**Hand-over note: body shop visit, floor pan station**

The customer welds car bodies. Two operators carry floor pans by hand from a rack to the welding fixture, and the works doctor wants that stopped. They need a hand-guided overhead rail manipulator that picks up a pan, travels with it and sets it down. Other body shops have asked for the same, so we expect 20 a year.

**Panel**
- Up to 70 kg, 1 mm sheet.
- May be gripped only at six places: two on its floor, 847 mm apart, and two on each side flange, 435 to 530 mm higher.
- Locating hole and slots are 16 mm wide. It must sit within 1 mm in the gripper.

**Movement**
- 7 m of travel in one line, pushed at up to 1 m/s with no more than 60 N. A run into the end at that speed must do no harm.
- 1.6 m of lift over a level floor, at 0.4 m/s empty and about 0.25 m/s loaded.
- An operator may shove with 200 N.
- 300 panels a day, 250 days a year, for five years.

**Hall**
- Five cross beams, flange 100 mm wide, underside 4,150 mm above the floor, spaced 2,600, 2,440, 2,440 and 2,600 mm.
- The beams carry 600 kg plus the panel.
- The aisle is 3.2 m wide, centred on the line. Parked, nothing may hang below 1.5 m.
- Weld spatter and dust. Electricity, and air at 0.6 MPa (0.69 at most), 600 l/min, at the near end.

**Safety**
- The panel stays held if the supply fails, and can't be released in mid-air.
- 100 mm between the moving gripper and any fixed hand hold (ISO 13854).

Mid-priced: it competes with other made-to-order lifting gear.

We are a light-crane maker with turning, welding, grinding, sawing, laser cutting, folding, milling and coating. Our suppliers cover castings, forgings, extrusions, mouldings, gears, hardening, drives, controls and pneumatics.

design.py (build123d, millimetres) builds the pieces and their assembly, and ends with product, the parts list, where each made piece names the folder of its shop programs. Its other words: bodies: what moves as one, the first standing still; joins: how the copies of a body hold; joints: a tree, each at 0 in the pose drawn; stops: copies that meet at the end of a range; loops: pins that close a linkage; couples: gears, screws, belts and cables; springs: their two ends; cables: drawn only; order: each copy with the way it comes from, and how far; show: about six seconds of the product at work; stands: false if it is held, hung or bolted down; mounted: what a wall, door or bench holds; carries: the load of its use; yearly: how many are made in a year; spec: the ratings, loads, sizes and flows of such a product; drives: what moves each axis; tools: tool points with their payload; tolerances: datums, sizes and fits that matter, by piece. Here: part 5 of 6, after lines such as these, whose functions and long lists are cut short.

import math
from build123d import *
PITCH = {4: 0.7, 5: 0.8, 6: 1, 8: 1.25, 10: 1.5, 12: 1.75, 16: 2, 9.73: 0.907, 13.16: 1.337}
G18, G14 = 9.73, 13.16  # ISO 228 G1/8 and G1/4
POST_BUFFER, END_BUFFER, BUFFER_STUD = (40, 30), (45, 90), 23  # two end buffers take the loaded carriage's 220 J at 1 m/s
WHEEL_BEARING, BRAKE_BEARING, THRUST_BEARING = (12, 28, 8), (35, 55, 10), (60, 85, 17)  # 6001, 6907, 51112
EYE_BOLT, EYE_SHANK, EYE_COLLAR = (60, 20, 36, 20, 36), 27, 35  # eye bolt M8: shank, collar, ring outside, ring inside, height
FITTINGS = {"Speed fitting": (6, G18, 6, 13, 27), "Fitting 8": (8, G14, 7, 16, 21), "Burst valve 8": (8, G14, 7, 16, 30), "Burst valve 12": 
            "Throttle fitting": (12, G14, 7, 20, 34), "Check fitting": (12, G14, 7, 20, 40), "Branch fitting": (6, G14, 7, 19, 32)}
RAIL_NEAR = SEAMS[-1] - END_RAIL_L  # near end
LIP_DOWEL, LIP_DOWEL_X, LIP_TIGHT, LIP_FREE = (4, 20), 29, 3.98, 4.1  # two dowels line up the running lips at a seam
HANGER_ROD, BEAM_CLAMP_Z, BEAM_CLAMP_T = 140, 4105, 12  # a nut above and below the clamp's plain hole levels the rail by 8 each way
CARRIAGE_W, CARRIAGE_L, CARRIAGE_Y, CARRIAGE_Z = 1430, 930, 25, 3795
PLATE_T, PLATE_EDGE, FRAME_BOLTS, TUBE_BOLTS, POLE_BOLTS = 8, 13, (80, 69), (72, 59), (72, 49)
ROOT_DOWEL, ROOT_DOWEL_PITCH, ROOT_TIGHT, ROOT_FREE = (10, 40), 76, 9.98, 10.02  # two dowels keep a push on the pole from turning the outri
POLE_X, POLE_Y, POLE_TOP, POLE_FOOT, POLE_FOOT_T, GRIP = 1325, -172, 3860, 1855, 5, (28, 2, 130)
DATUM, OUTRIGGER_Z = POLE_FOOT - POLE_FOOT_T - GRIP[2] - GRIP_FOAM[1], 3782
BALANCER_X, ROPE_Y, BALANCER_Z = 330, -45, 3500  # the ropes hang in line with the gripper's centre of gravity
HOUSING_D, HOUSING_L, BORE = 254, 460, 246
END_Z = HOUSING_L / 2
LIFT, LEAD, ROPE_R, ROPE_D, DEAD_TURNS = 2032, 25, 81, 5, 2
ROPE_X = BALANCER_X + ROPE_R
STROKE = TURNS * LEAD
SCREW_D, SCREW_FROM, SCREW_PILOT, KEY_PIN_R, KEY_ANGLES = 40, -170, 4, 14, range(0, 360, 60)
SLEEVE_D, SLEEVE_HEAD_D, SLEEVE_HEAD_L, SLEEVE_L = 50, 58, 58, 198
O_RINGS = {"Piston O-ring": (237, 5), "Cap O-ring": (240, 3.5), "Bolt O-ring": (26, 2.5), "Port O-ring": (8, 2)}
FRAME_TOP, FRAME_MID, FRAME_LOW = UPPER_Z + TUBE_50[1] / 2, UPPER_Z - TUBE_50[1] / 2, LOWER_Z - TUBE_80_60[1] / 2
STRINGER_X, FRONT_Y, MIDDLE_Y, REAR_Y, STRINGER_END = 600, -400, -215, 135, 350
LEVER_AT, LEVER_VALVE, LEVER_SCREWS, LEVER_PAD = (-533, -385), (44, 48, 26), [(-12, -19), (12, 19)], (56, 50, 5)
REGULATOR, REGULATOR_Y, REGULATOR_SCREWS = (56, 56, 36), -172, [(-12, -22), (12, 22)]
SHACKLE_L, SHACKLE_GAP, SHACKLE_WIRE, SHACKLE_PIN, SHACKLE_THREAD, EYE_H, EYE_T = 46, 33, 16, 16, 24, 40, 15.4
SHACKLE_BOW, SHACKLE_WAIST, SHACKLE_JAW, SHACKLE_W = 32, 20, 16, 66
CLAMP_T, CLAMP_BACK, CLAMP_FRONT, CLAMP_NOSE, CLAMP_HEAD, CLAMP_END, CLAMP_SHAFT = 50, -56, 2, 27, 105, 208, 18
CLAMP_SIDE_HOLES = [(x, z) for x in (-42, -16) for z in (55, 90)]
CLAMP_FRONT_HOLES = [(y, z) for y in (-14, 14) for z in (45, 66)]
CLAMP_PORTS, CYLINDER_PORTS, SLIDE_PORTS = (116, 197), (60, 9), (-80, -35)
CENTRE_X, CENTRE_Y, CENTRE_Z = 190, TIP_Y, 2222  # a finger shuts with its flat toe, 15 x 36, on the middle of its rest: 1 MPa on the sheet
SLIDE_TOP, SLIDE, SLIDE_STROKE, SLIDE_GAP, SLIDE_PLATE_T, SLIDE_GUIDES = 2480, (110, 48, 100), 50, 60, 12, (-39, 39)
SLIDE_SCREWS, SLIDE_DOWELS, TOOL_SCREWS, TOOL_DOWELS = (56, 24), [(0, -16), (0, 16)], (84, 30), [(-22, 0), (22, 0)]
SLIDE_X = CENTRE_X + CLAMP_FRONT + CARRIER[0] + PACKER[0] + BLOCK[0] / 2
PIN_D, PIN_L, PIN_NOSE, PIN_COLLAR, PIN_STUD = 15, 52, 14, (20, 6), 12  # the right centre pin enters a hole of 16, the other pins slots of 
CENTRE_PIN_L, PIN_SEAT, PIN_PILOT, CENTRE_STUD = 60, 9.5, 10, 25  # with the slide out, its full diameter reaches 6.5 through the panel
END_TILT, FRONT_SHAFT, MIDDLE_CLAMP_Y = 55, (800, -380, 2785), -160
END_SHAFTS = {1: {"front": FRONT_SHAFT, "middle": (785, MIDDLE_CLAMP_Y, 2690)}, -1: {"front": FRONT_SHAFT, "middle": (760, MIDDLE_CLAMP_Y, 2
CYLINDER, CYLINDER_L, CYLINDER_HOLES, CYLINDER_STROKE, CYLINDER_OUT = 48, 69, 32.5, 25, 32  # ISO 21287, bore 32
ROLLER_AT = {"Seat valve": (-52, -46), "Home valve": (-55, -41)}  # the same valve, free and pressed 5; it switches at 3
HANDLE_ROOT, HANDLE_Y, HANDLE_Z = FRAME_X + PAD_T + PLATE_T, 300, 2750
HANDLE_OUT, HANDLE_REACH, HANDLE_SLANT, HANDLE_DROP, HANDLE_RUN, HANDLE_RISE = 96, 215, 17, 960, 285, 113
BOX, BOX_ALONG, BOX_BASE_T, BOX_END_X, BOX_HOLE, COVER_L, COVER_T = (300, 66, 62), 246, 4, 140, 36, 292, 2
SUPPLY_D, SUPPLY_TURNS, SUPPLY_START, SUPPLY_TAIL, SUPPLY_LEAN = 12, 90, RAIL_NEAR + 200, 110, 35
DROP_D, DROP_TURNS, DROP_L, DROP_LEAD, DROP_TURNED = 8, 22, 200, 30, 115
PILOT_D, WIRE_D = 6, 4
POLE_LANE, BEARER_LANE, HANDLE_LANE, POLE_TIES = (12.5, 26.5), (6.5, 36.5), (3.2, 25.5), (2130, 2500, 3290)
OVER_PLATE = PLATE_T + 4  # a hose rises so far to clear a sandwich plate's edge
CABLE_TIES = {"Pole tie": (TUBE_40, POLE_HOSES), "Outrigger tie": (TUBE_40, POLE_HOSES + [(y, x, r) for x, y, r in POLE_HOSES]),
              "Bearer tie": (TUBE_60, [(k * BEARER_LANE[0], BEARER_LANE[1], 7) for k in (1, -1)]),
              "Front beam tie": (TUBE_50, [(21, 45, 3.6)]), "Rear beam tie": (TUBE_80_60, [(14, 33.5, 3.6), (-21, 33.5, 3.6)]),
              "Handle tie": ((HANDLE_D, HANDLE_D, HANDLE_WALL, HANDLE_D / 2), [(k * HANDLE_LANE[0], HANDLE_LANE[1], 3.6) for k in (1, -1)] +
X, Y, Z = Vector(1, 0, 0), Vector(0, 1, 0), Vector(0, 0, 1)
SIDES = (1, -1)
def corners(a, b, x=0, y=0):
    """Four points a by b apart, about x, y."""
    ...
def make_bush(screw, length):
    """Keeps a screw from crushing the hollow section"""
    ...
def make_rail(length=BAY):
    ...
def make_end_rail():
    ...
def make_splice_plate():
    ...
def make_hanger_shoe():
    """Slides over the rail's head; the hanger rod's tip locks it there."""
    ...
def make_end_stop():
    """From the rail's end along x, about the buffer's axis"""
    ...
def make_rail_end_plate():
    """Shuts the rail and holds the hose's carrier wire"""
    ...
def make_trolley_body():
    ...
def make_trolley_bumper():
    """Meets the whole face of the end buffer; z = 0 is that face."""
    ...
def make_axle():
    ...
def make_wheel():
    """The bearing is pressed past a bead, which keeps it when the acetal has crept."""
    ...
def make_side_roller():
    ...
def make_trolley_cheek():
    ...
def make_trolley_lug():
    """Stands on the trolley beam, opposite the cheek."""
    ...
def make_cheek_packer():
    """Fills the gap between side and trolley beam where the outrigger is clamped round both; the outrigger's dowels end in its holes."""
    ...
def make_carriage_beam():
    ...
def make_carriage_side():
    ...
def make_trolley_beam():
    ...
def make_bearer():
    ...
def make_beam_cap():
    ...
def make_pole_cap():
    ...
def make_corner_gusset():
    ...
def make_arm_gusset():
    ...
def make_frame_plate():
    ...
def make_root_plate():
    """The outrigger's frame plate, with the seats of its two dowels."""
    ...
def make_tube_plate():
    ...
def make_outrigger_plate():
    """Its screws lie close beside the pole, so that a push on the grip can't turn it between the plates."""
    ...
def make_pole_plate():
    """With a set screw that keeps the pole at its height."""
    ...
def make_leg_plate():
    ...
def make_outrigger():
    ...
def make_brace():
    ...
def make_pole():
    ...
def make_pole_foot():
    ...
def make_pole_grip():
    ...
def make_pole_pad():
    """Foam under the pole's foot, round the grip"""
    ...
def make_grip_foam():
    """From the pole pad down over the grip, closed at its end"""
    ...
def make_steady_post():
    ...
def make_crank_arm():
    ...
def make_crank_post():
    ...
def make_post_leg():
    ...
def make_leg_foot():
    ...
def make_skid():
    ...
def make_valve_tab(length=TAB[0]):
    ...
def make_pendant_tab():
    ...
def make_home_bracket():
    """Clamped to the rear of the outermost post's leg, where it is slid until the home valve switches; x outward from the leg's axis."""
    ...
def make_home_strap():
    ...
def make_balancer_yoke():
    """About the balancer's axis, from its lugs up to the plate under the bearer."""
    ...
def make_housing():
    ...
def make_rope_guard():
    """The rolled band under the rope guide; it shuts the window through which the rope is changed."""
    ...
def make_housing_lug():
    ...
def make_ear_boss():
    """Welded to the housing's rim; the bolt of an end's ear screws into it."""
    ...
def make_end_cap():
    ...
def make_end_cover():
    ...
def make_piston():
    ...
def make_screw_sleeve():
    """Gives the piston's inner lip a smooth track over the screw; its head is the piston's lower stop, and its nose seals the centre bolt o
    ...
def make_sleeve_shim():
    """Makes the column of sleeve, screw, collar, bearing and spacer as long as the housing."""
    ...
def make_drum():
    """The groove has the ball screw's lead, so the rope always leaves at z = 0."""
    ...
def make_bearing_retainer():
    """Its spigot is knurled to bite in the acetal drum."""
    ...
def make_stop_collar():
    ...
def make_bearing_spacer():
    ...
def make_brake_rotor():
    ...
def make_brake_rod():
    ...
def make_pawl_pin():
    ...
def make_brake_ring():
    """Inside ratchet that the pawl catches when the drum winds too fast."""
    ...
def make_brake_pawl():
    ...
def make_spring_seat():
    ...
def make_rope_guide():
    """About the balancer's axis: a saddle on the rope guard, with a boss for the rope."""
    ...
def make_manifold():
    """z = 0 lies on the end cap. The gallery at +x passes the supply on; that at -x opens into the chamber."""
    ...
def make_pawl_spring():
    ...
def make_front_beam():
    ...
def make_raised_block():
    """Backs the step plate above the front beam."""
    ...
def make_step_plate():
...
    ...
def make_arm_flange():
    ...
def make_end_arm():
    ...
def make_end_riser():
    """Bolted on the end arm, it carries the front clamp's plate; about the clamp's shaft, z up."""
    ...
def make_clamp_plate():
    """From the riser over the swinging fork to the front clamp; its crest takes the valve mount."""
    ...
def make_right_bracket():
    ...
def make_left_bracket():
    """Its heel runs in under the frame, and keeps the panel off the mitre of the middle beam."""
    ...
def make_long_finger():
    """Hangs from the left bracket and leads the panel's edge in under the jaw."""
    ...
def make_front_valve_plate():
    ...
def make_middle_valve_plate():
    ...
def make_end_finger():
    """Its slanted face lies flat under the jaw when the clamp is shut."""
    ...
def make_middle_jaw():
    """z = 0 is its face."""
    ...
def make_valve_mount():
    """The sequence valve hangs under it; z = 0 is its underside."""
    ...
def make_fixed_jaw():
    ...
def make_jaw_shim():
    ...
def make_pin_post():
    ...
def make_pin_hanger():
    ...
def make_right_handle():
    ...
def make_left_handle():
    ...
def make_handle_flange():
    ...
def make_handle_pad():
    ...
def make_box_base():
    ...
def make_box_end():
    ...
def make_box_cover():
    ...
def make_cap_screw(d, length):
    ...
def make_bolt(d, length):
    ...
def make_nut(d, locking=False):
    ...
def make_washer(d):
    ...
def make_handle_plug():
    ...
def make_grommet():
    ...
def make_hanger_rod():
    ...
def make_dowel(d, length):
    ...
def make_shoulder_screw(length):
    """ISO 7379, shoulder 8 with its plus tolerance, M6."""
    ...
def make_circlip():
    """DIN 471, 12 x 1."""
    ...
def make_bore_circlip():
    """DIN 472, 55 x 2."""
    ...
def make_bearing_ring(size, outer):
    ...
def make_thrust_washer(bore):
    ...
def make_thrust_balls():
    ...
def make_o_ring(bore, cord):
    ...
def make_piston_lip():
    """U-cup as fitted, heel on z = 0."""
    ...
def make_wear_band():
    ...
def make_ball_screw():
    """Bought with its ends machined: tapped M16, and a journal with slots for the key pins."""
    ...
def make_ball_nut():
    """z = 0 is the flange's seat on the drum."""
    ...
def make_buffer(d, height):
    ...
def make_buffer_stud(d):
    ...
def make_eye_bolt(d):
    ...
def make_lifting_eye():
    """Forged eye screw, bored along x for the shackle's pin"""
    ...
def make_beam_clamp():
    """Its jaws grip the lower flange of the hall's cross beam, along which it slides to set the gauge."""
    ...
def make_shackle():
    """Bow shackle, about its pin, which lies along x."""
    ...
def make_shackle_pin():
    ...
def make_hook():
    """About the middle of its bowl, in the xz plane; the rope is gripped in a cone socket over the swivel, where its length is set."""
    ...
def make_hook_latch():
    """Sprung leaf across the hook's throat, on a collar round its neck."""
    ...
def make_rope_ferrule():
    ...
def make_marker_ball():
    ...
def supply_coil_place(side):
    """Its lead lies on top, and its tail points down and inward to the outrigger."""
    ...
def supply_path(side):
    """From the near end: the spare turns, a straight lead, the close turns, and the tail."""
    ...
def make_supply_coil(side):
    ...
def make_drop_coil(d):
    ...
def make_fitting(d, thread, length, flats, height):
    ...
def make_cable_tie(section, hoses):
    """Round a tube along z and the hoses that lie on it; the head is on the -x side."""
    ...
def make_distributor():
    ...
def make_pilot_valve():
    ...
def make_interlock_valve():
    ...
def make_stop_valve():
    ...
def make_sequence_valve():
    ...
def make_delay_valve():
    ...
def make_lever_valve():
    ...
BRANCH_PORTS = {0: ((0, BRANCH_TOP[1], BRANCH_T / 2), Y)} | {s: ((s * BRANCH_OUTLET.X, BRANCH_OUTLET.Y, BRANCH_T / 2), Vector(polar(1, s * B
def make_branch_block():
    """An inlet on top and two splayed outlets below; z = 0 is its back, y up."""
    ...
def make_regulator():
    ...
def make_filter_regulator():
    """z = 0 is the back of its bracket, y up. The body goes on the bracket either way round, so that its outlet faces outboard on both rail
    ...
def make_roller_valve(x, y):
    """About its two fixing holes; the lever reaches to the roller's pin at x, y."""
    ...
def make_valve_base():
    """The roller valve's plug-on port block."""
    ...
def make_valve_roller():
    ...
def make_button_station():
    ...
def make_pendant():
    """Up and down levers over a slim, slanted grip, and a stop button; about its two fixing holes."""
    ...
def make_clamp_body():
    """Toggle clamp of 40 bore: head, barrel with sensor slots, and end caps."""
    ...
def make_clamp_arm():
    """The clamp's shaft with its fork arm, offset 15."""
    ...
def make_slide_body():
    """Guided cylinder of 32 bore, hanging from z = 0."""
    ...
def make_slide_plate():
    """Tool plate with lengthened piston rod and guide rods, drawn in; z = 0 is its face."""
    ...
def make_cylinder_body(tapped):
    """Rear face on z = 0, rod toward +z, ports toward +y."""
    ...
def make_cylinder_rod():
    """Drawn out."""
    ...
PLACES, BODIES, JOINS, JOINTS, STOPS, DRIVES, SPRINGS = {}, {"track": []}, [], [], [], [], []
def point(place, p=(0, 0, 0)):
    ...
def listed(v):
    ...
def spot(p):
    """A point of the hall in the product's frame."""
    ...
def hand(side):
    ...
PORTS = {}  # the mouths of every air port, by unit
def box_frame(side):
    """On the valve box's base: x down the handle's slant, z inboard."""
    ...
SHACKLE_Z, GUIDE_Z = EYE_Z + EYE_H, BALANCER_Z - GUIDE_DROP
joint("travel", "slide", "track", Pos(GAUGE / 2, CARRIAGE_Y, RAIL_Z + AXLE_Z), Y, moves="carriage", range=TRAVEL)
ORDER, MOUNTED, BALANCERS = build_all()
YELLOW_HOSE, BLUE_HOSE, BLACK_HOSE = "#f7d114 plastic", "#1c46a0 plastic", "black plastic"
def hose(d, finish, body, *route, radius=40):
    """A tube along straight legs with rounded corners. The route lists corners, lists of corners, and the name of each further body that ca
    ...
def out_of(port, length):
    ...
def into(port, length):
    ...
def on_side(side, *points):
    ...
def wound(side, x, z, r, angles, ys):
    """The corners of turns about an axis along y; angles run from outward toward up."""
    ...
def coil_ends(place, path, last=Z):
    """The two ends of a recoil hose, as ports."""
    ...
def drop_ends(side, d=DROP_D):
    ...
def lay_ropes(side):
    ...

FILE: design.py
def pipe_carriage():
    supply = {s: coil_ends(supply_coil_place(s), supply_path(s), s * Y) for s in SIDES}
    snug = HOUSING_D / 2 + 8

    def along_bearer(lane, to):
        """Forward on the right bearer, over its sandwich plate."""
        x, z = BALANCER_X + lane * BEARER_LANE[0], CARRIAGE_Z + BEARER_LANE[1]
        return [(x, ROPE_Y + 90, z + OVER_PLATE), (x, ROPE_Y - 65, z + OVER_PLATE), (x, ROPE_Y - 125, z), (x, to, z)]

    for side in SIDES:
        hose(SUPPLY_D, YELLOW_HOSE, "track", out_of(PORTS["filter", side][0], 135), on_side(side, (985, RAIL_NEAR + 40, 3925)), into(supply[side][0], 50), radius=70)
    hose(SUPPLY_D, YELLOW_HOSE, "carriage", out_of(supply[1][1], 140), (745, -175, 3580), (600, -100, 3680), (500, -50, 3660), (470, 20, 3660),
         wound(1, 495, 3612, 44, (90, -450), (70, 110)), wound(1, BALANCER_X, BALANCER_Z, snug, (0, -150), (130, 170)), (160, 217, 3510), (165, 217, 3650), into(PORTS["inlet", 1], 85), radius=snug)
    hose(SUPPLY_D, YELLOW_HOSE, "carriage", out_of(supply[-1][1], 80), (-765, -225, 3745), (-755, -232, 3870), (-660, -232, 3870), (-420, -320, 3856), (-260, -325, 3850), (-114, -332, 3660),
         wound(-1, 180, 3575, 66, (180, 720), (-336, -382)), (-246, -386, 3655), into(PORTS["inlet", -1], 90), radius=snug)
    for side, port, y in ((1, "outlet", 180), (-1, "chamber", -275)):
        hose(DROP_D, BLACK_HOSE, "carriage", out_of(PORTS[port, side], PORTS[port, side].position.Z - GUIDE_Z), on_side(side, (205, y, 3370), (180, ROPE_Y - side * 50, 3450)),
             wound(side, BALANCER_X, BALANCER_Z, snug - 1, (180, -360), (ROPE_Y - side * 50, ROPE_Y - side * 34)), into(drop_ends(side)[0], 50), radius=snug)
    top, link = CARRIAGE_Z + BEARER_LANE[1], PORTS["link", -1]
    hose(SUPPLY_D, BLACK_HOSE, "carriage", out_of(PORTS["link", 1], 305), along_bearer(-1, link.position.Y), into(link, top - link.position.Z), radius=60)
    starts = (out_of(PORTS["outlet", -1], 55) + [(-120, -292, 3415), (-92, -290, 3640), (-240, -290, 3855), (-440, -270, 3840)],
              out_of(PORTS["chamber", 1], 55) + [(420, 225, 3395), (420, 225, 3865), *along_bearer(1, -405), (-400, -405, top), (-520, -240, top)])
    for k, start in enumerate(starts):
        x, y, z, inner = -POLE_X - POLE_LANE[1], POLE_Y + SIDES[k] * POLE_LANE[0], OUTRIGGER_Z + POLE_LANE[1], (SUPPLY_D + 1) * k
        hose(SUPPLY_D, BLUE_HOSE, "carriage", start, (-570 - 20 * k, y, 3852), (-760, y, 3852), (-825, y, z), (-930, y, z), (-985, y, z + OVER_PLATE), (-1150 + 20 * k, y, z + OVER_PLATE),
             wound(-1, 1195, 3682, 135 - inner, (90, -720), (-226, -256)), (inner - 1330, -258, 3610), (inner - 1376, -228, 3545), (x - PLATE_T - 16 * (1 - k), y, 3490), (x - PLATE_T, y, 3450), (x - PLATE_T, y, 3355), (x, y, 3320),
             (x, y, 2110 - 30 * k), *[(x - 24, y - 6, 2050)] * (1 - k), into(PORTS["pendant"][k], 50), radius=135)
        x, y = x - PILOT_D / 2, POLE_Y + SIDES[k] * 3.1
        hose(PILOT_D, BLACK_HOSE, "carriage", out_of(PORTS["home valve"][k], 45 + 7 * k),
             (-1372 - 8 * k, -140 + 7 * k, 2800 - 7 * k), (-1370 - 8 * k, y, 2740), (x, y, 2680), (x, y, 2060 - 12 * k), into(PORTS["pendant"][2 + k], 45), radius=60)
    x, z = -POLE_X - POLE_LANE[1] + PILOT_D / 2, OUTRIGGER_Z + POLE_LANE[1]
    hose(PILOT_D, BLUE_HOSE, "carriage", out_of(PORTS["pendant"][4], 30), (x, POLE_Y, 2015), (x, POLE_Y, 3320), (x - PLATE_T, POLE_Y, 3355), (x - PLATE_T, POLE_Y, 3450), (x - PLATE_T, POLE_Y, 3480),
         (x, POLE_Y + 50, 3600), (x, POLE_Y + 50, z + 20), (-1220, POLE_Y + 50, z + 20), (-1130, POLE_Y, z + 20), (-985, POLE_Y, z + PLATE_T), (-930, POLE_Y, z), (-825, POLE_Y, z), (-760, POLE_Y, 3852),
         (-600, POLE_Y, 3852), (-520, POLE_Y, 3790), (-480, -125, 3440), into(drop_ends(-1, PILOT_D)[0], 30))

def pipe_gripper(side):
    name, box, colours = hand(side), box_frame(side), (BLUE_HOSE, BLACK_HOSE)
    upper, lower, regulator, interlock, stop = (PORTS[unit][side] for unit in ("distributor", "lower distributor", "regulator", "interlock", "stop valve"))
    seats = [PORTS["seat valve", side, station][::side] for station in ("front", "middle", "pin")]  # their air runs forward on the left, and back on the right

    def lay(finish, *route, d=PILOT_D, radius=40):
        hose(d, finish, "gripper", *[on_side(side, p) if isinstance(p, tuple) else p for p in route], radius=radius)

    def out_to(port, x):
        return out_of(port, x - abs(port.position.X))

    def grommet(end, y, z):
        """Down through the box's upper (-1) or lower (+1) end; y and z count from the middle of its hole."""
        return [point(box, (end * (BOX_END_X + past), 0, BOX[2] / 2 + z)) + Y * y for past in (-24, 30)[::end]]

    def to_box(lane, *start, join=185):
        """Along the rear beam and into the box: lanes 0 to 2 lie low and end at the valve, 3 to 5 pass over it."""
        x, y, z = 560 - 7 * lane, REAR_Y - 14 + 7 * lane, FRAME_MID + 3.5
        across, up = 7 * (lane % 3 - 1), 4 if lane > 2 else -4
        return [*start, (join - 8 * lane, y, z), (x, y, z), (x, 215, z + 1.5), (x, HANDLE_Y + across, 2685 - up), (680, HANDLE_Y + across, 2685 - up), grommet(-1, across, up)]

    def from_deck(lane, port):
        x, y = 185 - 8 * lane, port.position.Y
        return to_box(lane, out_to(port, x), *[(x, y + 50, 2925)] * (y < REGULATOR_Y + 25), (x, -30, 2905))

    def from_crossbar(lane, port):
        x = 185 - 8 * lane
        return to_box(lane, out_of(port, 70), (x, 70, 2720), (x, 70, FRAME_MID + 12))

    # To the actuators: k = 0 releases, k = 1 grips
    for k, colour in enumerate(colours):
        lanes = {"front": [out_of(upper[k], 130 + 16 * k), (166 + 16 * k, FRONT_Y - 21, 2870 - 7 * k), (550, FRONT_Y - 21, 2870 - 7 * k), (592, FRONT_Y - 21 + 7 * k, 2906),
                           (660, FRONT_Y - 21 + 7 * k, 2906), (740, 7 * k - 345, 2890)],
                 "middle": [out_of(upper[4 + k], 480 - 10 * k), (640, MIDDLE_CLAMP_Y + 32, 2867 - 7 * k)]}
        for station, (x, y, z) in END_SHAFTS[side].items():
            loop = [(x + 50, y + 35 + 7 * k, z + 70), (x + 170, y + 20, z + 158 - 8 * k), (x + 290 - 30 * k, y, z + 105), (x + 280 - 12 * k, y, z - 15 + 55 * k)]
            lay(BLUE_HOSE if station == "front" else colour, *lanes[station], *loop, into(PORTS[f"{name} {station} clamp"][k], 55 - 22 * k), radius=70)
        port = PORTS[f"{name} side pin"][k]
        lay(colour, out_of(upper[2 + k], 440 - 12 * k), (500 - 7 * k, 7 * k - 84, 2857), (860, 6 + 7 * k, 2855), (935, 6 + 7 * k, 2855), (935, 6 + 7 * k, 2730),
            (abs(port.position.X), port.position.Y + 35, 2660), into(port, 35))
        lay(colour, out_of(lower[2 + k], 190 - 20 * k), (SLIDE_X, 265 - 15 * k, 2520 + 20 * k), into(PORTS[f"{name} slide"][k], 100 - 25 * k))
        if side > 0:
            x = 220 - 10 * k
            lay(colour, out_to(upper[10 + k], x), (x, -90, 2925), (x, 35, 2880), (x, 35, 2780 + 8 * k), (0, -47 - 8 * k, 2780 + 8 * k), into(PORTS["hold-down"][k], 52 - 8 * k))

    # The centre clamps open through the branch block, and shut through their delay valves
    (release, shut), (delay_out, delay_in) = PORTS[f"{name} centre clamp"], PORTS["delay valve", side]
    lay(BLACK_HOSE, out_of(PORTS["branch"][side], 18), into(release, 40))
    lay(BLACK_HOSE, out_to(lower[5], 110), into(delay_in, 65))
    lay(BLACK_HOSE, out_of(delay_out, 95), into(shut, 27))
    if side < 0:
        lay(BLACK_HOSE, out_to(lower[4], 85), (85, lower[4].position.Y, 2600), into(PORTS["branch"][0], 51))

    # To the handle: the valve's grip outlet, supply and release outlet, then the air for "shut", the stop line, and the air for "open".
    # On the left, valve and buttons are turned half round, so both sets of three lie in the opposite order.
    rise, (droop, ahead, back) = (990, (1045, -100, 975)) if side > 0 else (1045, (1000, -120, 1000))  # the two tubes of the side pin's seat valve pass each other
    seated = [out_to(seats[2][1], rise), (rise, -73, 2866)]
    if side > 0:
        lay(BLUE_HOSE, out_of(drop_ends(side)[1], 120), out_to(stop[1], 300)[::-1], d=DROP_D, radius=70)
        lay(BLUE_HOSE, out_to(stop[0], 97), out_to(regulator[0], 97)[::-1], d=DROP_D)
        lay(BLUE_HOSE, out_of(lower[10], 70), (195, 70, 2720), (195, 70, 2870), out_to(interlock[0], 195)[::-1])
        runs = [from_deck(0, upper[7]), from_deck(1, regulator[1]), from_deck(2, upper[8]), to_box(3, *seated, (465, -73, 2866), (445, 142, 2860), join=520), from_deck(4, stop[2]), from_deck(5, interlock[1])]
    else:
        lay(BLUE_HOSE, out_of(drop_ends(side)[1], 120), out_to(interlock[1], 300)[::-1], d=DROP_D, radius=70)
        lay(BLUE_HOSE, out_of(drop_ends(side, PILOT_D)[1], 100), out_to(stop[0], 280)[::-1], radius=70)
        lay(BLUE_HOSE, out_to(regulator[1], 95), out_to(interlock[0], 95)[::-1])
        lay(BLACK_HOSE, *seated, (490, -73, 2866), out_to(regulator[0], 425)[::-1])
        runs = [from_crossbar(0, lower[10]), to_box(1, out_to(regulator[2], 60), (120, regulator[2].position.Y, 2925), (177, regulator[2].position.Y, 2925), (177, -30, 2905)), from_crossbar(2, lower[9]), from_deck(3, interlock[2]), from_deck(4, stop[1]), from_deck(5, upper[9])]
    valve, pilots, buttons = (sorted(ports, key=lambda p: p.position.Y) for ports in (PORTS["valve", side][-1], PORTS["valve", side][1], PORTS["buttons", side]))
    for k, port in enumerate(valve):
        lay(colours[k % 2], *runs[k], into(port, 22))
    starts = [runs[3], [out_of(pilots[0], 22)], runs[4], [out_of(pilots[1], 22)], runs[5]]
    slots = [(-7, 4, 1, -6.2), (-3.5, -4, -1, -6.2), (0, 4, 1, 0), (3.5, -4, -1, 0), (7, 4, 0, PILOT_D)]  # in the lower grommet, and on the handle
    for k, (start, (across, up, column, row), button) in enumerate(zip(starts, slots, buttons)):
        x, y = HANDLE_ROOT + HANDLE_REACH - column * HANDLE_LANE[0], HANDLE_Y + HANDLE_LANE[1] + row
        lay(colours[k % 2], *start, grommet(1, across, up), (x - 28, y, 2280), (x, y, 2230), (x, y, 2140), (x + 36, HANDLE_Y + 19 + 8 * k, 2085), into(button, 75 - 12 * k))
    lay(BLACK_HOSE, out_to(seats[2][0], droop), (droop, ahead, 2515), (back, seats[1][1].position.Y, 2515), out_to(seats[1][1], back)[::-1], radius=70)
    lay(BLACK_HOSE, out_to(seats[1][0], 990), out_to(seats[0][1], 990)[::-1], radius=70)
    lever, sequence, over = PORTS["lever valve"], PORTS["sequence valve"], FRONT_Y - 30
    if side > 0:
        lay(BLUE_HOSE, out_of(lever[1][0], 25), (-445, FRONT_Y - 21, 2856.5), (470, FRONT_Y - 21, 2856.5), (530, over, 2858), (590, over, 2906), (680, over, 2906), into(sequence[-1][0], 40))
        lay(BLACK_HOSE, out_to(sequence[1][0], 975), out_to(seats[0][0], 975)[::-1], radius=70)
    else:
        lay(BLACK_HOSE, out_to(seats[0][0], 985), (985, over, 2840), (860, over, 2912), (720, over, 2908), (670, LEVER_AT[1], 2915), (588, LEVER_AT[1], 2915), into(lever[-1][0], 27), radius=70)


for each in SIDES:
    lay_ropes(each)
    pipe_gripper(each)
pipe_carriage()


def copies(piece, part):
    return [Pos(0, 0, -DATUM) * place * part for place in PLACES[piece]]


if __name__ == "__main__":
    assembly = Compound(children=[
        *copies("Beam clamp", make_beam_clamp()),  # Beam clamp
        *copies("Hanger rod", make_hanger_rod()),  # Hanger rod
        *copies("Hanger shoe", make_hanger_shoe()),  # Hanger shoe
        *copies("End rail", make_end_rail()),  # End rail
        *copies("Rail", make_rail()),  # Rail
        *copies("Splice plate", make_splice_plate()),  # Splice plate
        *copies("Trolley body", make_trolley_body()),  # Trolley body
        *copies("Trolley bumper", make_trolley_bumper()),  # Trolley bumper
        *copies("Axle", make_axle()),  # Axle
        *copies("Wheel", make_wheel()),  # Wheel
        *copies("Wheel bearing outer", make_bearing_ring(WHEEL_BEARING, outer=True)),  # Wheel bearing outer
        *copies("Wheel bearing inner", make_bearing_ring(WHEEL_BEARING, outer=False)),  # Wheel bearing inner
        *copies("Circlip", make_circlip()),  # Circlip
        *copies("Side roller", make_side_roller()),  # Side roller
        *copies("Shoulder screw 8x10", make_shoulder_screw(10)),  # Shoulder screw 8x10
        *copies("End stop", make_end_stop()),  # End stop
        *copies("End buffer", make_buffer(*END_BUFFER)),  # End buffer
        *copies("End buffer stud", make_buffer_stud(END_BUFFER[0])),  # End buffer stud
        *copies("Buffer", make_buffer(*POST_BUFFER)),  # Buffer
        *copies("Buffer stud", make_buffer_stud(POST_BUFFER[0])),  # Buffer stud
        *copies("Rail end plate", make_rail_end_plate()),  # Rail end plate
        *copies("Eye bolt M8", make_eye_bolt(8)),  # Eye bolt M8
        *copies("Filter regulator", make_filter_regulator()),  # Filter regulator
        *copies("Carriage beam", make_carriage_beam()),  # Carriage beam
        *copies("Carriage side", make_carriage_side()),  # Carriage side
        *copies("Bush M12x60", make_bush(12, 60)),  # Bush M12x60
        *copies("Bearer", make_bearer()),  # Bearer
        *copies("Beam cap", make_beam_cap()),  # Beam cap
        *copies("Corner gusset", make_corner_gusset()),  # Corner gusset
        *copies("Trolley cheek", make_trolley_cheek()),  # Trolley cheek
        *copies("Cheek packer", make_cheek_packer()),  # Cheek packer
        *copies("Trolley beam", make_trolley_beam()),  # Trolley beam
        *copies("Trolley lug", make_trolley_lug()),  # Trolley lug
        *copies("Bush M12x30", make_bush(12, 30)),  # Bush M12x30
        *copies("Ball screw", make_ball_screw()),  # Ball screw
        *copies("Ball nut", make_ball_nut()),  # Ball nut
        *copies("Drum", make_drum()),  # Drum
        *copies("Rope ferrule", make_rope_ferrule()),  # Rope ferrule
        *copies("Bearing retainer", make_bearing_retainer()),  # Bearing retainer
        *copies("Stop collar", make_stop_collar()),  # Stop collar
        *copies("Brake rotor", make_brake_rotor()),  # Brake rotor
        *copies("Brake rod", make_brake_rod()),  # Brake rod
        *copies("Bore circlip", make_bore_circlip()),  # Bore circlip
        *copies("Brake bearing outer", make_bearing_ring(BRAKE_BEARING, outer=True)),  # Brake bearing outer
        *copies("Brake bearing inner", make_bearing_ring(BRAKE_BEARING, outer=False)),  # Brake bearing inner
        *copies("Brake pawl", make_brake_pawl()),  # Brake pawl
        *copies("Pawl pin", make_pawl_pin()),  # Pawl pin
        *copies("Pawl spring", make_pawl_spring()),  # Pawl spring
        *copies("Spring seat", make_spring_seat()),  # Spring seat
        *copies("Bearing spacer", make_bearing_spacer()),  # Bearing spacer
        *copies("End cover", make_end_cover()),  # End cover
        *copies("Brake ring", make_brake_ring()),  # Brake ring
        *copies("Housing", make_housing()),  # Housing
        *copies("Housing lug", make_housing_lug()),  # Housing lug
        *copies("Ear boss", make_ear_boss()),  # Ear boss
        *copies("Thrust shaft washer", make_thrust_washer(THRUST_BEARING[0])),  # Thrust shaft washer
        *copies("Thrust balls", make_thrust_balls()),  # Thrust balls
        *copies("Thrust housing washer", make_thrust_washer(THRUST_BEARING[0] + 2)),  # Thrust housing washer
        *copies("Piston", make_piston()),  # Piston
        *copies("Piston O-ring", make_o_ring(*O_RINGS["Piston O-ring"])),  # Piston O-ring
        *copies("Piston lip", make_piston_lip()),  # Piston lip
        *copies("Wear band", make_wear_band()),  # Wear band
        *copies("Screw sleeve", make_screw_sleeve()),  # Screw sleeve
        *copies("Sleeve shim", make_sleeve_shim()),  # Sleeve shim
        *copies("Bolt O-ring", make_o_ring(*O_RINGS["Bolt O-ring"])),  # Bolt O-ring
        *copies("End cap", make_end_cap()),  # End cap
        *copies("Cap O-ring", make_o_ring(*O_RINGS["Cap O-ring"])),  # Cap O-ring
        *copies("Rope guard", make_rope_guard()),  # Rope guard
        *copies("Rope guide", make_rope_guide()),  # Rope guide
        *copies("Port O-ring", make_o_ring(*O_RINGS["Port O-ring"])),  # Port O-ring
        *copies("Manifold", make_manifold()),  # Manifold
        *copies("Check fitting", make_fitting(*FITTINGS["Check fitting"])),  # Check fitting
        *copies("Fitting 8", make_fitting(*FITTINGS["Fitting 8"])),  # Fitting 8
        *copies("Burst valve 12", make_fitting(*FITTINGS["Burst valve 12"])),  # Burst valve 12
        *copies("Burst valve 8", make_fitting(*FITTINGS["Burst valve 8"])),  # Burst valve 8
        *copies("Throttle fitting", make_fitting(*FITTINGS["Throttle fitting"])),  # Throttle fitting
        *copies("Frame plate", make_frame_plate()),  # Frame plate
        *copies("Root plate", make_root_plate()),  # Root plate
        *copies("Balancer yoke", make_balancer_yoke()),  # Balancer yoke
        *copies("Outrigger", make_outrigger()),  # Outrigger
        *copies("Outrigger plate", make_outrigger_plate()),  # Outrigger plate
        *copies("Arm gusset", make_arm_gusset()),  # Arm gusset
        *copies("Pole", make_pole()),  # Pole
        *copies("Pole cap", make_pole_cap()),  # Pole cap
        *copies("Pole foot", make_pole_foot()),  # Pole foot
        *copies("Pole grip", make_pole_grip()),  # Pole grip
        *copies("Pole pad", make_pole_pad()),  # Pole pad
        *copies("Grip foam", make_grip_foam()),  # Grip foam
        *copies("Pole plate", make_pole_plate()),  # Pole plate
        *copies("Brace", make_brace()),  # Brace
        *copies("Tube plate", make_tube_plate()),  # Tube plate
        *copies("Valve tab", make_valve_tab()),  # Valve tab
        *copies("Pendant", make_pendant()),  # Pendant
        *copies("Pendant tab", make_pendant_tab()),  # Pendant tab
        *copies("Home bracket", make_home_bracket()),  # Home bracket
        *copies("Home strap", make_home_strap()),  # Home strap
        *copies("Home valve", make_roller_valve(*ROLLER_AT["Home valve"])),  # Home valve
        *copies("Valve roller", make_valve_roller()),  # Valve roller
        *copies("Valve base", make_valve_base()),  # Valve base
        *copies("Steady post", make_steady_post()),  # Steady post
        *copies("Post leg", make_post_leg()),  # Post leg
        *copies("Leg plate", make_leg_plate()),  # Leg plate
        *copies("Leg foot", make_leg_foot()),  # Leg foot
        *copies("Skid", make_skid()),  # Skid
        *copies("Crank arm", make_crank_arm()),  # Crank arm
        *copies("Crank post", make_crank_post()),  # Crank post
        *copies("Right supply coil", make_supply_coil(1)),  # Right supply coil
        *copies("Marker ball", make_marker_ball()),  # Marker ball
        *copies("Drop coil", make_drop_coil(DROP_D)),  # Drop coil
        *copies("Signal coil", make_drop_coil(PILOT_D)),  # Signal coil
        *copies("Hook", make_hook()),  # Hook
        *copies("Hook latch", make_hook_latch()),  # Hook latch
        *copies("Shackle", make_shackle()),  # Shackle
        *copies("Left supply coil", make_supply_coil(-1)),  # Left supply coil
        *copies("Front beam", make_front_beam()),  # Front beam
        *copies("Stringer", make_stringer()),  # Stringer
        *copies("Bush M6x50", make_bush(6, 50)),  # Bush M6x50
        *copies("Tie", make_tie()),  # Tie
        *copies("Lifting beam", make_lifting_beam()),  # Lifting beam
        *copies("Middle beam", make_middle_beam()),  # Middle beam
        *copies("Bush M8x80", make_bush(8, 80)),  # Bush M8x80
        *copies("Rear beam", make_rear_beam()),  # Rear beam
        *copies("Hanging post", make_hanging_post()),  # Hanging post
        *copies("Crossbar", make_crossbar()),  # Crossbar
        *copies("Bush M8x40", make_bush(8, 40)),  # Bush M8x40
        *copies("Bush M6x40", make_bush(6, 40)),  # Bush M6x40
        *copies("Distributor pad", make_distributor_pad()),  # Distributor pad
        *copies("Deck", make_deck()),  # Deck
        *copies("Stringer cap", make_stringer_cap()),  # Stringer cap
        *copies("Rear beam cap", make_rear_beam_cap()),  # Rear beam cap
        *copies("Eye pad", make_eye_pad()),  # Eye pad
        *copies("Eye riser", make_eye_riser()),  # Eye riser
        *copies("Landing pad", make_landing_pad()),  # Landing pad
        *copies("Arm pad", make_arm_pad()),  # Arm pad
        *copies("Handle pad", make_handle_pad()),  # Handle pad
        *copies("Pin arm", make_pin_arm()),  # Pin arm
        *copies("Trim weight", make_trim_weight()),  # Trim weight
        *copies("Pin hanger", make_pin_hanger()),  # Pin hanger
        *copies("Steady arm", make_steady_arm()),  # Steady arm
        *copies("Striker", make_striker()),  # Striker
        *copies("Raised block", make_raised_block()),  # Raised block
        *copies("Step plate", make_step_plate()),  # Step plate
        *copies("Pin post", make_pin_post()),  # Pin post
        *copies("Lever pad", make_lever_pad()),  # Lever pad
        *copies("Lever valve", make_lever_valve()),  # Lever valve
        *copies("Post tip", make_post_tip()),  # Post tip
        *copies("Front rest", make_front_rest()),  # Front rest
        *copies("Edge guide", make_edge_guide()),  # Edge guide
        *copies("Fork plate", make_fork_plate()),  # Fork plate
        *copies("Flared guide", make_flared_guide()),  # Flared guide
        *copies("Prong tip", make_prong_tip()),  # Prong tip
        *copies("Straight guide", make_straight_guide()),  # Straight guide
        *copies("End arm", make_end_arm()),  # End arm
        *copies("Arm flange", make_arm_flange()),  # Arm flange
        *copies("Bush M8x50", make_bush(8, 50)),  # Bush M8x50
        *copies("Fixed jaw", make_fixed_jaw()),  # Fixed jaw
        *copies("Jaw shim", make_jaw_shim()),  # Jaw shim
        *copies("Clamp plate", make_clamp_plate()),  # Clamp plate
        *copies("Clamp body", make_clamp_body()),  # Clamp body
        *copies("Clamp arm", make_clamp_arm()),  # Clamp arm
        *copies("Speed fitting", make_fitting(*FITTINGS["Speed fitting"])),  # Speed fitting
        *copies("End finger", make_end_finger()),  # End finger
        *copies("Seat valve", make_roller_valve(*ROLLER_AT["Seat valve"])),  # Seat valve
        *copies("End riser", make_end_riser()),  # End riser
        *copies("Right bracket", make_right_bracket()),  # Right bracket
        *copies("Left bracket", make_left_bracket()),  # Left bracket
        *copies("Long finger", make_long_finger()),  # Long finger
        *copies("Middle jaw", make_middle_jaw()),  # Middle jaw
        *copies("Front valve plate", make_front_valve_plate()),  # Front valve plate
        *copies("Middle valve plate", make_middle_valve_plate()),  # Middle valve plate
        *copies("Valve mount", make_valve_mount()),  # Valve mount
        *copies("Sequence valve", make_sequence_valve()),  # Sequence valve
        *copies("Pin cylinder", make_cylinder_body(tapped=True)),  # Pin cylinder
        *copies("Pin cylinder rod", make_cylinder_rod()),  # Pin cylinder rod
        *copies("Locating pin", make_locating_pin()),  # Locating pin
        *copies("Slide body", make_slide_body()),  # Slide body
        *copies("Slide plate", make_slide_plate()),  # Slide plate
        *copies("Slide block", make_slide_block()),  # Slide block
        *copies("Finger riser", make_finger_riser()),  # Finger riser
        *copies("Finger shim", make_finger_shim()),  # Finger shim
        *copies("Centre finger", make_centre_finger()),  # Centre finger
        *copies("Finger foot", make_finger_foot()),  # Finger foot
        *copies("Clamp carrier", make_clamp_carrier()),  # Clamp carrier
        *copies("Carrier packer", make_carrier_packer()),  # Carrier packer
        *copies("Stand pad", make_stand_pad()),  # Stand pad
        *copies("Delay valve", make_delay_valve()),  # Delay valve
        *copies("Block shim", make_block_shim()),  # Block shim
        *copies("Pin carrier", make_pin_carrier()),  # Pin carrier
        *copies("Centre pin", make_centre_pin()),  # Centre pin
        *copies("Right handle", make_right_handle()),  # Right handle
        *copies("Handle flange", make_handle_flange()),  # Handle flange
        *copies("Box base", make_box_base()),  # Box base
        *copies("Box end", make_box_end()),  # Box end
        *copies("Handle plug", make_handle_plug()),  # Handle plug
        *copies("Grommet", make_grommet()),  # Grommet
        *copies("Button station", make_button_station()),  # Button station
        *copies("Pilot valve", make_pilot_valve()),  # Pilot valve
        *copies("Box cover", make_box_cover()),  # Box cover
        *copies("Lifting eye", make_lifting_eye()),  # Lifting eye
        *copies("Left handle", make_left_handle()),  # Left handle
        *copies("Press block", make_press_block()),  # Press block
        *copies("Press cylinder", make_cylinder_body(tapped=False)),  # Press cylinder
        *copies("Press cylinder rod", make_cylinder_rod()),  # Press cylinder rod
        *copies("Press pad", make_press_pad()),  # Press pad
        *copies("Ram guide", make_ram_guide()),  # Ram guide
        *copies("Press bracket", make_press_bracket()),  # Press bracket
        *copies("Distributor", make_distributor()),  # Distributor
        *copies("Regulator", make_regulator()),  # Regulator
        *copies("Interlock valve", make_interlock_valve()),  # Interlock valve
        *copies("Stop valve", make_stop_valve()),  # Stop valve
        *copies("Lower distributor", make_distributor()),  # Lower distributor
        *copies("Branch block", make_branch_block()),  # Branch block
        *copies("Branch fitting", make_fitting(*FITTINGS["Branch fitting"])),  # Branch fitting
        *copies("Hood", make_hood()),  # Hood
        *copies("Shackle pin", make_shackle_pin()),  # Shackle pin
        *copies("Pole tie", make_cable_tie(*CABLE_TIES["Pole tie"])),  # Pole tie
        *copies("Bearer tie", make_cable_tie(*CABLE_TIES["Bearer tie"])),  # Bearer tie
        *copies("Front beam tie", make_cable_tie(*CABLE_TIES["Front beam tie"])),  # Front beam tie
        *copies("Rear beam tie", make_cable_tie(*CABLE_TIES["Rear beam tie"])),  # Rear beam tie
        *copies("Handle tie", make_cable_tie(*CABLE_TIES["Handle tie"])),  # Handle tie
        *copies("Outrigger tie", make_cable_tie(*CABLE_TIES["Outrigger tie"])),  # Outrigger tie
        *copies("Bolt M8x16", make_bolt(8, 16)),  # Bolt M8x16
        *copies("Bolt M10x40", make_bolt(10, 40)),  # Bolt M10x40
        *copies("Bolt M10x90", make_bolt(10, 90)),  # Bolt M10x90
        *copies("Bolt M12x55", make_bolt(12, 55)),  # Bolt M12x55
        *copies("Bolt M12x120", make_bolt(12, 120)),  # Bolt M12x120
        *copies("Bolt M16x50", make_bolt(16, 50)),  # Bolt M16x50
        *copies("Bolt M16x60", make_bolt(16, 60)),  # Bolt M16x60
        *copies("Bolt M16x110", make_bolt(16, 110)),  # Bolt M16x110
        *copies("Cap screw M4x6", make_cap_screw(4, 6)),  # Cap screw M4x6
        *copies("Cap screw M4x8", make_cap_screw(4, 8)),  # Cap screw M4x8
        *copies("Cap screw M4x16", make_cap_screw(4, 16)),  # Cap screw M4x16
        *copies("Cap screw M4x30", make_cap_screw(4, 30)),  # Cap screw M4x30
        *copies("Cap screw M4x40", make_cap_screw(4, 40)),  # Cap screw M4x40
        *copies("Cap screw M4x60", make_cap_screw(4, 60)),  # Cap screw M4x60
        *copies("Cap screw M5x12", make_cap_screw(5, 12)),  # Cap screw M5x12
        *copies("Cap screw M5x16", make_cap_screw(5, 16)),  # Cap screw M5x16
        *copies("Cap screw M5x25", make_cap_screw(5, 25)),  # Cap screw M5x25
        *copies("Cap screw M5x35", make_cap_screw(5, 35)),  # Cap screw M5x35
        *copies("Cap screw M5x80", make_cap_screw(5, 80)),  # Cap screw M5x80
        *copies("Cap screw M6x16", make_cap_screw(6, 16)),  # Cap screw M6x16
        *copies("Cap screw M6x20", make_cap_screw(6, 20)),  # Cap screw M6x20
        *copies("Cap screw M6x25", make_cap_screw(6, 25)),  # Cap screw M6x25
        *copies("Cap screw M6x30", make_cap_screw(6, 30)),  # Cap screw M6x30
        *copies("Cap screw M6x35", make_cap_screw(6, 35)),  # Cap screw M6x35
        *copies("Cap screw M6x50", make_cap_screw(6, 50)),  # Cap screw M6x50
        *copies("Cap screw M6x70", make_cap_screw(6, 70)),  # Cap screw M6x70
        *copies("Cap screw M8x18", make_cap_screw(8, 18)),  # Cap screw M8x18
        *copies("Cap screw M8x20", make_cap_screw(8, 20)),  # Cap screw M8x20
        *copies("Cap screw M8x25", make_cap_screw(8, 25)),  # Cap screw M8x25
        *copies("Cap screw M8x30", make_cap_screw(8, 30)),  # Cap screw M8x30
        *copies("Cap screw M8x35", make_cap_screw(8, 35)),  # Cap screw M8x35
        *copies("Cap screw M8x60", make_cap_screw(8, 60)),  # Cap screw M8x60
        *copies("Cap screw M8x70", make_cap_screw(8, 70)),  # Cap screw M8x70
        *copies("Cap screw M8x80", make_cap_screw(8, 80)),  # Cap screw M8x80
        *copies("Cap screw M8x90", make_cap_screw(8, 90)),  # Cap screw M8x90
        *copies("Cap screw M8x100", make_cap_screw(8, 100)),  # Cap screw M8x100
        *copies("Cap screw M8x110", make_cap_screw(8, 110)),  # Cap screw M8x110
        *copies("Cap screw M8x120", make_cap_screw(8, 120)),  # Cap screw M8x120
        *copies("Cap screw M8x130", make_cap_screw(8, 130)),  # Cap screw M8x130
        *copies("Dowel 4x20", make_dowel(*LIP_DOWEL)),  # Dowel 4x20
        *copies("Dowel 6x14", make_dowel(6, 14)),  # Dowel 6x14
        *copies("Dowel 6x16", make_dowel(6, 16)),  # Dowel 6x16
        *copies("Dowel 6x20", make_dowel(6, 20)),  # Dowel 6x20
        *copies("Dowel 10x40", make_dowel(*ROOT_DOWEL)),  # Dowel 10x40
        *copies("Lock nut M8", make_nut(8, locking=True)),  # Lock nut M8
        *copies("Lock nut M10", make_nut(10, locking=True)),  # Lock nut M10
        *copies("Lock nut M12", make_nut(12, locking=True)),  # Lock nut M12
        *copies("Lock nut M16", make_nut(16, locking=True)),  # Lock nut M16
        *copies("Nut M8", make_nut(8)),  # Nut M8
        *copies("Nut M16", make_nut(16)),  # Nut M16
        *copies("Washer M8", make_washer(8)),  # Washer M8
        *copies("Washer M10", make_washer(10)),  # Washer M10
        *copies("Washer M16", make_washer(16)),  # Washer M16
    ])


def made(material, finish, *names, **more):
    return {name: {"folder": name.lower().replace(" ", "_"), "material": material, "finish": finish} | more for name in names}


def bought(what, material, finish, grams, *threads, **more):
    return {"bought": what, "material": material, "finish": finish, "grams": grams} | ({"threads": list(threads)} if threads else {}) | more


def thread(d, mouth, direction, length, male=False):
    return {"male": male, "d": d, "pitch": PITCH[d], "from": listed(Vector(mouth)), "to": listed(Vector(mouth) + direction * length)}


STEEL, STRONG_STEEL, ALUMINIUM, ACETAL = "mild steel S235", "structural steel S355", "aluminium 6061-T6", "acetal (POM)"
ORANGE, YELLOW, BLACK, BLACKENED = "#e8590f paint", "#e0a912 paint", "black paint", "blackened steel"
STANDARDS = {"Cap screw": "ISO4762", "Bolt": "ISO4017", "Lock nut": "ISO7040", "Nut": "ISO4032", "Washer": "ISO7089", "Dowel": "ISO2338"}
BALL_SCREW = "ball screw and nut 40 x 25, thread 355 long, 45 kN"
THRUST = "thrust ball bearing 51112, 60 x 85 x 17"
CLAMP = "pneumatic toggle clamp actuator, bore 40, 120 N m, with fork arm"
GUIDED = "guided air cylinder 32 x 50, rods lengthened by 50, 480 N at 6 bar"

PIN_CYLINDER, PRESS_CYLINDER = (f"short-stroke air cylinder, bore 32, stroke 25, 480 N at 6 bar, {fixing}" for fixing in ("tapped front", "through holes"))
ROLLER_VALVE = "roller lever air valve 3/2, push-in 6"
HOOK = "swivel load hook with safety latch, 1000 kg, cone socket for 5 mm wire rope"
BUFFER = "rubber stop buffer 40 x 30, stud M8"
CELL_BUFFER = "cellular polyurethane crane buffer 45 x 90, 120 J in 60 mm at 5 kN, stud M8"
ORIGIN = (0, 0, 0)
CYLINDER_THREADS = [thread(G18, (0, CYLINDER / 2, z), -Y, 7.5) for z in CYLINDER_PORTS]
ROD_THREAD = thread(8, (0, 0, CYLINDER_L + CYLINDER_OUT), -Z, 14)

PIECES = {
    **made("aluminium 6063-T6", "aluminium", "Rail", "End rail", "Hanger shoe"),
    **made(ALUMINIUM, "aluminium", "End stop", "Trolley body", "Trolley bumper", "Piston", "Manifold", "Flared guide", "Prong tip", "Straight guide", "Ram guide"),
    **made(ALUMINIUM, BLACK, "End cap", "End cover", "Slide block", "Carrier packer", "Pin carrier", "Press block", "Press bracket", "End riser", "Middle jaw"),
    **made(ALUMINIUM, ORANGE, "Valve mount"),
    **made(STEEL, "zinc steel", "Splice plate", "Rail end plate", "Finger shim", "Jaw shim", "Block shim", "Sleeve shim"),
    **made(STEEL, ORANGE, "Trolley cheek", "Cheek packer", "Carriage beam", "Carriage side", "Bearer", "Beam cap", "Pole cap", "Corner gusset", "Arm gusset",
           "Distributor pad", "Trim weight", "Outrigger", "Brace", "Pole", "Pole foot", "Pole grip", "Steady post", "Crank arm", "Crank post", "Post leg",
           "Leg foot", "Valve tab", "Balancer yoke", "Front beam", "Stringer", "Lifting beam", "Tie", "Middle beam", "Rear beam", "Rear beam cap", "Stringer cap",
           "Hanging post", "Crossbar", "Pin arm", "Steady arm", "Deck", "Eye pad", "Landing pad", "Striker", "Arm pad", "End arm", "Pin hanger",
           "Right handle", "Left handle", "Handle flange", "Box base", "Box end", "Skid", "Eye riser", "Trolley beam", "Trolley lug", "Pendant tab",
           "Home bracket", "Home strap", "Raised block", "Step plate", "Pin post", "Lever pad"),
    **made(STRONG_STEEL, ORANGE, "Frame plate", "Root plate", "Tube plate", "Outrigger plate", "Pole plate", "Leg plate", "Handle pad"),
    **made(STRONG_STEEL, "steel", "Brake rotor"),
    **made("alloy steel 42CrMo4", "steel", "Brake rod"),
    **made(STEEL, YELLOW, "Housing", "Housing lug", "Ear boss"),
    **made(STEEL, BLACK, "Arm flange", "Right bracket", "Left bracket", "Clamp plate"),
    **made(STEEL, ORANGE, *[name for name in PLACES if name.startswith("Bush")]),
    **made(STEEL, "#b5402a paint", "Front valve plate", "Middle valve plate"),
    **made(STEEL, BLACKENED, "Spring seat", "Front rest", "Fork plate", "Edge guide", "Finger riser", "Centre finger", "Finger foot", "Clamp carrier", "Fixed jaw", "Long finger"),
    **made("steel DC01", BLACK, "Rope guard"),
    **made("steel DC01", ORANGE, "Hood"),
    **made("steel DC01", "#d9d6d4 paint", "Box cover"),
    **made("steel C45", "steel", "Axle", "Screw sleeve", "Bearing retainer", "Stop collar", "Bearing spacer", "Pawl pin"),
    **made("steel C45", BLACKENED, "Brake pawl", "End finger"),
    **made("wear steel 450 HB", BLACKENED, "Brake ring"),
    **made("tool steel O1", BLACKENED, "Locating pin", threads=[thread(8, (0, 0, PIN_RELIEF[1]), -Z, PIN_STUD + PIN_RELIEF[1], True)]),
    **made("tool steel O1", BLACKENED, "Centre pin", threads=[thread(8, (0, 0, CENTRE_RELIEF[1]), -Z, CENTRE_STUD + CENTRE_RELIEF[1], True)]),
    **made("spring steel", "steel", "Pawl spring"),
    **made(ACETAL, "white plastic", "Wheel", "Side roller", "Drum"),
    **made(ACETAL, "black plastic", "Rope guide", "Post tip", "Press pad"),
    **made(ACETAL, "#c9b21c plastic", "Stand pad"),
    **{name: {"bought": f"{STANDARDS[kind]} {size}"} for name in PLACES for kind, _, size in [name.rpartition(" ")] if kind in STANDARDS and size[-1].isdigit()},
    "Hanger rod": {"bought": f"ROD M16x{HANGER_ROD}"},
    "Wheel bearing outer": {"bought": "BEARING 6001"},
    "Wheel bearing inner": {"bought": "BEARING 6001"},
    **{name: {"bought": f"ORING {bore}x{cord}", "material": "rubber NBR"} for name, (bore, cord) in O_RINGS.items()},
    "Piston lip": bought("rod seal 50 x 60 x 7, nitrile u-cup", "rubber NBR", "black rubber", 6),
    "Wear band": bought("piston guide strip 5.6 x 1.5, bronze-filled PTFE, cut to length", "PTFE", "brown plastic", 20, flexible=True),
    "Brake bearing outer": bought("ball bearing 6907-2RS, 35 x 55 x 10", "bearing steel", "ground steel", 50),
    "Brake bearing inner": bought("ball bearing 6907-2RS, 35 x 55 x 10", "bearing steel", "ground steel", 25),
    "Thrust shaft washer": bought(THRUST, "bearing steel 100Cr6", "ground steel", 110),
    "Thrust balls": bought(THRUST, "bearing steel 100Cr6", "bright steel", 72),
    "Thrust housing washer": bought(THRUST, "bearing steel 100Cr6", "ground steel", 107),
    "Ball screw": bought(BALL_SCREW, "bearing steel", "bright steel", 3500, thread(16, (0, 0, SCREW_FROM), Z, 38), thread(16, (0, 0, END_Z), -Z, 34)),
    "Ball nut": bought(BALL_SCREW, "bearing steel", "grey steel", 1600),
    "Circlip": bought("shaft circlip DIN 471 12 x 1, groove 11.5 x 1.1", "spring steel", "blackened spring steel", 0.5, flexible=True),
    "Bore circlip": bought("bore circlip DIN 472 55 x 2, groove 58 x 2.15", "spring steel", "blackened spring steel", 10, flexible=True),
    "Shoulder screw 8x10": bought("shoulder screw 8 x 10, M6, ISO 7379, 12.9", "alloy steel 12.9", BLACKENED, 11, thread(6, ORIGIN, -Z, 11, True)),
    "Buffer": bought(BUFFER, "rubber NR", "black rubber", 40),
    "Buffer stud": bought(BUFFER, "steel", "zinc steel", 28, thread(8, ORIGIN, -Z, BUFFER_STUD, True)),
    "End buffer": bought(CELL_BUFFER, "polyurethane foam", "#d9c27a plastic", 75),
    "End buffer stud": bought(CELL_BUFFER, "steel", "zinc steel", 34, thread(8, ORIGIN, -Z, BUFFER_STUD, True)),
    "Eye bolt M8": bought("long-shank eye bolt M8 x 60, 140 kg, zinc-plated", "forged steel C15E", "zinc steel", 72, thread(8, ORIGIN, -Z, EYE_BOLT[0], True)),
    "Lifting eye": bought("forged eye screw M16, bore 16.2, 1000 kg", "forged steel", "zinc steel", 240, thread(16, ORIGIN, -Z, EYE_SHANK, True)),
    "Beam clamp": bought("girder clamp for a flange of 100, plain hole for a rod of 16, 1000 kg", "forged steel", "zinc steel", 2200),
    "Shackle": bought("bow shackle 16, bolt type, 2000 kg", "forged steel", BLACKENED, 540),
    "Shackle pin": bought("pin M16 of a bow shackle", "forged steel", "dark grey steel", 175, thread(16, (0, 0, -SHACKLE_W - SHACKLE_THREAD), Z, SHACKLE_THREAD + 4, True)),
    "Hook": bought(HOOK, "forged steel", "dark grey steel", 1500),
    "Hook latch": bought(HOOK, "spring steel", "zinc steel", 2, flexible=True),
    "Handle plug": bought("rubber plug for round tube 32 x 4", "rubber EPDM", "black rubber", 14),
    "Grommet": bought("rubber grommet for a hole of 36 in plate 8", "rubber EPDM", "black rubber", 8),
    "Pole pad": bought("flame-retardant soft foam pad 54 x 54 x 15, for a tube of 28", "polyurethane foam", "black rubber", 9, flexible=True),
    "Grip foam": bought("flame-retardant soft foam grip, closed end, for a tube of 28, wall 6, 125 long", "polyurethane foam", "black rubber", 20, flexible=True),
    "Marker ball": bought("rubber marker ball 50 for 5 mm rope", "rubber NR", "black rubber", 75),
    "Rope ferrule": bought("stop ferrule 12 x 20, swaged on 5 mm wire rope", "steel", "zinc steel", 15),
    **{name: bought("cable tie 4.8 x 370, nylon, 220 N", "PA66", "black plastic", 2, flexible=True) for name in CABLE_TIES},
    **{name: bought(what, "brass", "nickel", grams, thread(FITTINGS[name][1], ORIGIN, -Z, FITTINGS[name][2], True)) for name, what, grams in (
        ("Speed fitting", "push-in one-way flow control G1/8, 6 mm tube, meter-out, set by its sleeve, 10 bar", 22),
        ("Fitting 8", "push-in pneumatic fitting G1/4, 8 mm tube, straight, 10 bar", 23),
        ("Burst valve 8", "push-in hose-burst valve G1/4, 8 mm tube, shuts at an outflow of 60 l/min, 10 bar", 35),
        ("Burst valve 12", "push-in hose-burst valve G1/4, 12 mm tube, shuts at an outflow of 550 l/min, 10 bar", 56),
        ("Throttle fitting", "push-in throttle fitting G1/4, 12 mm tube, set by its sleeve, 10 bar", 52), ("Check fitting", "push-in check valve G1/4, 12 mm tube, 10 bar", 60))},
    "Filter regulator": bought("air filter regulator, 5 micron, 0.05 to 0.7 MPa, push-in 12, with bracket", "aluminium", "light grey paint", 380),
    "Regulator": bought("air regulator 0.05 to 0.6 MPa on a push-in base", "aluminium", "dark grey paint", 300),
    **{name: bought("air distributor block, 2 galleries of 12 self-sealing push-in ports", "PBT", "black plastic", 280) for name in ("Distributor", "Lower distributor")},
    "Pilot valve": bought("air valve 5/2, air-piloted both ways, detented, push-in 6", "aluminium", "aluminium", 240),
    "Interlock valve": bought("load interlock air valve 2 x 3/2, normally closed, open in an adjustable window of pilot pressure, push-in", "aluminium", "aluminium", 240),
    "Stop valve": bought("air shut-off and dump valve 3/2, normally closed, air-piloted, with soft start, push-in", "aluminium", "aluminium", 240),
    **{name: bought(ROLLER_VALVE, "zinc", "#6f7446 paint", 150) for name in ROLLER_AT},
    "Valve roller": bought(ROLLER_VALVE, "POM", "#e8590f plastic", 7),
    "Valve base": bought(ROLLER_VALVE, "PBT", "black plastic", 25),
    "Sequence valve": bought("pressure sequence air valve 3/2, opens above 0.4 MPa, push-in 6", "aluminium", "#6f7446 paint", 170),
    "Delay valve": bought("time-delay air valve 3/2, 0.2 to 3 s, free return, push-in 6", "aluminium", "#8a8146 paint", 90),
    "Lever valve": bought("hand lever air valve 3/2, detented, push-in 6", "aluminium", BLACK, 210),
    "Branch block": bought("air Y manifold block, three ports G1/4, 10 bar", "aluminium", BLACK, 130, *[thread(G14, mouth, -out, 9) for mouth, out in BRANCH_PORTS.values()]),
    "Branch fitting": bought("push-in pneumatic fitting G1/4, 6 mm tube, long body, 10 bar", "brass", BLACK, 38, thread(G14, ORIGIN, -Z, FITTINGS["Branch fitting"][2], True)),
    "Button station": bought("air pilot station, clamp and unclamp buttons, latching stop button", "aluminium", "#4a1418 paint", 300),
    "Pendant": bought("air balancer pendant, up and down levers, latching stop button, push-in 2 x 12 and 3 x 6", "aluminium", "black paint", 480),
    "Clamp body": bought(CLAMP, "aluminium", "aluminium", 1750, *[thread(6, (x, k * CLAMP_T / 2, z), -k * Y, 12) for x, z in CLAMP_SIDE_HOLES for k in SIDES],
                         *[thread(6, (CLAMP_FRONT, y, z), -X, 12) for y, z in CLAMP_FRONT_HOLES], *[thread(G18, (CLAMP_BACK, 0, z), X, 8) for z in CLAMP_PORTS]),
    "Clamp arm": bought(CLAMP, "steel", BLACKENED, 620),
    "Slide body": bought(GUIDED, "aluminium", "aluminium", 1250, *[thread(6, p, -Z, 12) for p in corners(*SLIDE_SCREWS)], *[thread(G18, (0, SLIDE[1] / 2, z), -Y, 7.5) for z in SLIDE_PORTS]),
    "Slide plate": bought(GUIDED, "steel", "bright steel", 900, *[thread(6, p, Z, SLIDE_PLATE_T) for p in corners(*TOOL_SCREWS)]),
    "Pin cylinder": bought(PIN_CYLINDER, "aluminium", "aluminium", 290, *CYLINDER_THREADS, *[thread(6, (x, y, CYLINDER_L), -Z, 14) for x, y in corners(CYLINDER_HOLES, CYLINDER_HOLES)]),
    "Pin cylinder rod": bought(PIN_CYLINDER, "stainless steel", "stainless steel", 60, ROD_THREAD),
    "Press cylinder": bought(PRESS_CYLINDER, "aluminium", "aluminium", 290, *CYLINDER_THREADS),
    "Press cylinder rod": bought(PRESS_CYLINDER, "stainless steel", "stainless steel", 60, ROD_THREAD),
    **{name: bought("recoil air hose, spatter-proof polyurethane 12 x 9, 40 m, 10 bar", "TPU", YELLOW_HOSE, 2410, flexible=True) for name in ("Right supply coil", "Left supply coil")},
    "Drop coil": bought("recoil air hose, spatter-proof polyurethane 8 x 5, 8 m, 10 bar", "TPU", BLUE_HOSE, 290, flexible=True),
    "Signal coil": bought("recoil air hose, spatter-proof polyurethane 6 x 4, 7 m, 10 bar", "TPU", BLUE_HOSE, 130, flexible=True),
}

# Each piston gives 27.3 kN at 0.6 MPa, which its screw and drum turn into 1,340 N on its rope, before friction.
WORKING_MPA, MOST_MPA, PAYLOAD = 0.6, 0.69, 70  # the rated panel in kg, its centre of gravity under the ropes
LIFT_SPEED = 400  # mm a second, as the throttle is set with the gripper empty; about 250 with the rated panel
PISTON_AREA = math.pi / 4 * (BORE**2 - SLEEVE_D**2)
ROPE_PER_DEGREE, LEAD_PER_DEGREE = math.radians(ROPE_R), LEAD / 360
LIFT_PER_MPA = len(BALANCERS) * PISTON_AREA * STROKE / LIFT
LIFT_DRIVE = {"joint": "right lift", "by": [BALANCERS[1]["housing"], BALANCERS[1]["piston"]], "rated": round(WORKING_MPA * LIFT_PER_MPA), "peak": round(MOST_MPA * LIFT_PER_MPA), "speed": LIFT_SPEED}


def gearing(name, parts):
    """From a rope back through its balancer to the piston that drives it, and to the brake."""
    return [{"follows": f"{name} drum", "drive": f"{name} lift", "ratio": -1 / ROPE_PER_DEGREE, "cable": True},
            {"follows": f"{name} piston", "drive": f"{name} drum", "ratio": LEAD_PER_DEGREE, "between": [parts["nut"], parts["screw"]], "unit": True},
            {"follows": f"{name} brake", "drive": f"{name} drum", "ratio": 1, "between": [parts["rod"], parts["drum"]]}]


def on_both_sides(moves):
    return {f"{hand(s)} {name}": value for s in SIDES for name, value in moves.items()}


def locating(stroke):
    return on_both_sides({"side pin": stroke}) | {"hold-down": stroke}


def end_clamps(angle):
    return on_both_sides({"front clamp": angle, "middle clamp": angle})


product = {
    "name": "Overhead rail manipulator with two air balancers",
    "yearly": 20,
    "pieces": PIECES,
    "bodies": BODIES,
    "joins": JOINS,  # screws, studs and eyes without a lock nut are set with thread locker, which is not listed
    "joints": JOINTS,
    "stops": STOPS,
    "loops": [{"between": ["gripper", "left hook"], "at": spot((-ROPE_X, ROPE_Y, SHACKLE_Z)), "axis": [1, 0, 0]}],
    "couples": [couple for s, parts in BALANCERS.items() for couple in gearing(hand(s), parts)],
    "springs": SPRINGS,
    "drives": [LIFT_DRIVE, *DRIVES],
    "tools": [{"on": "Rear beam-1", "at": spot((0, ROPE_Y, CENTRE_Z)), "payload_kg": PAYLOAD}],
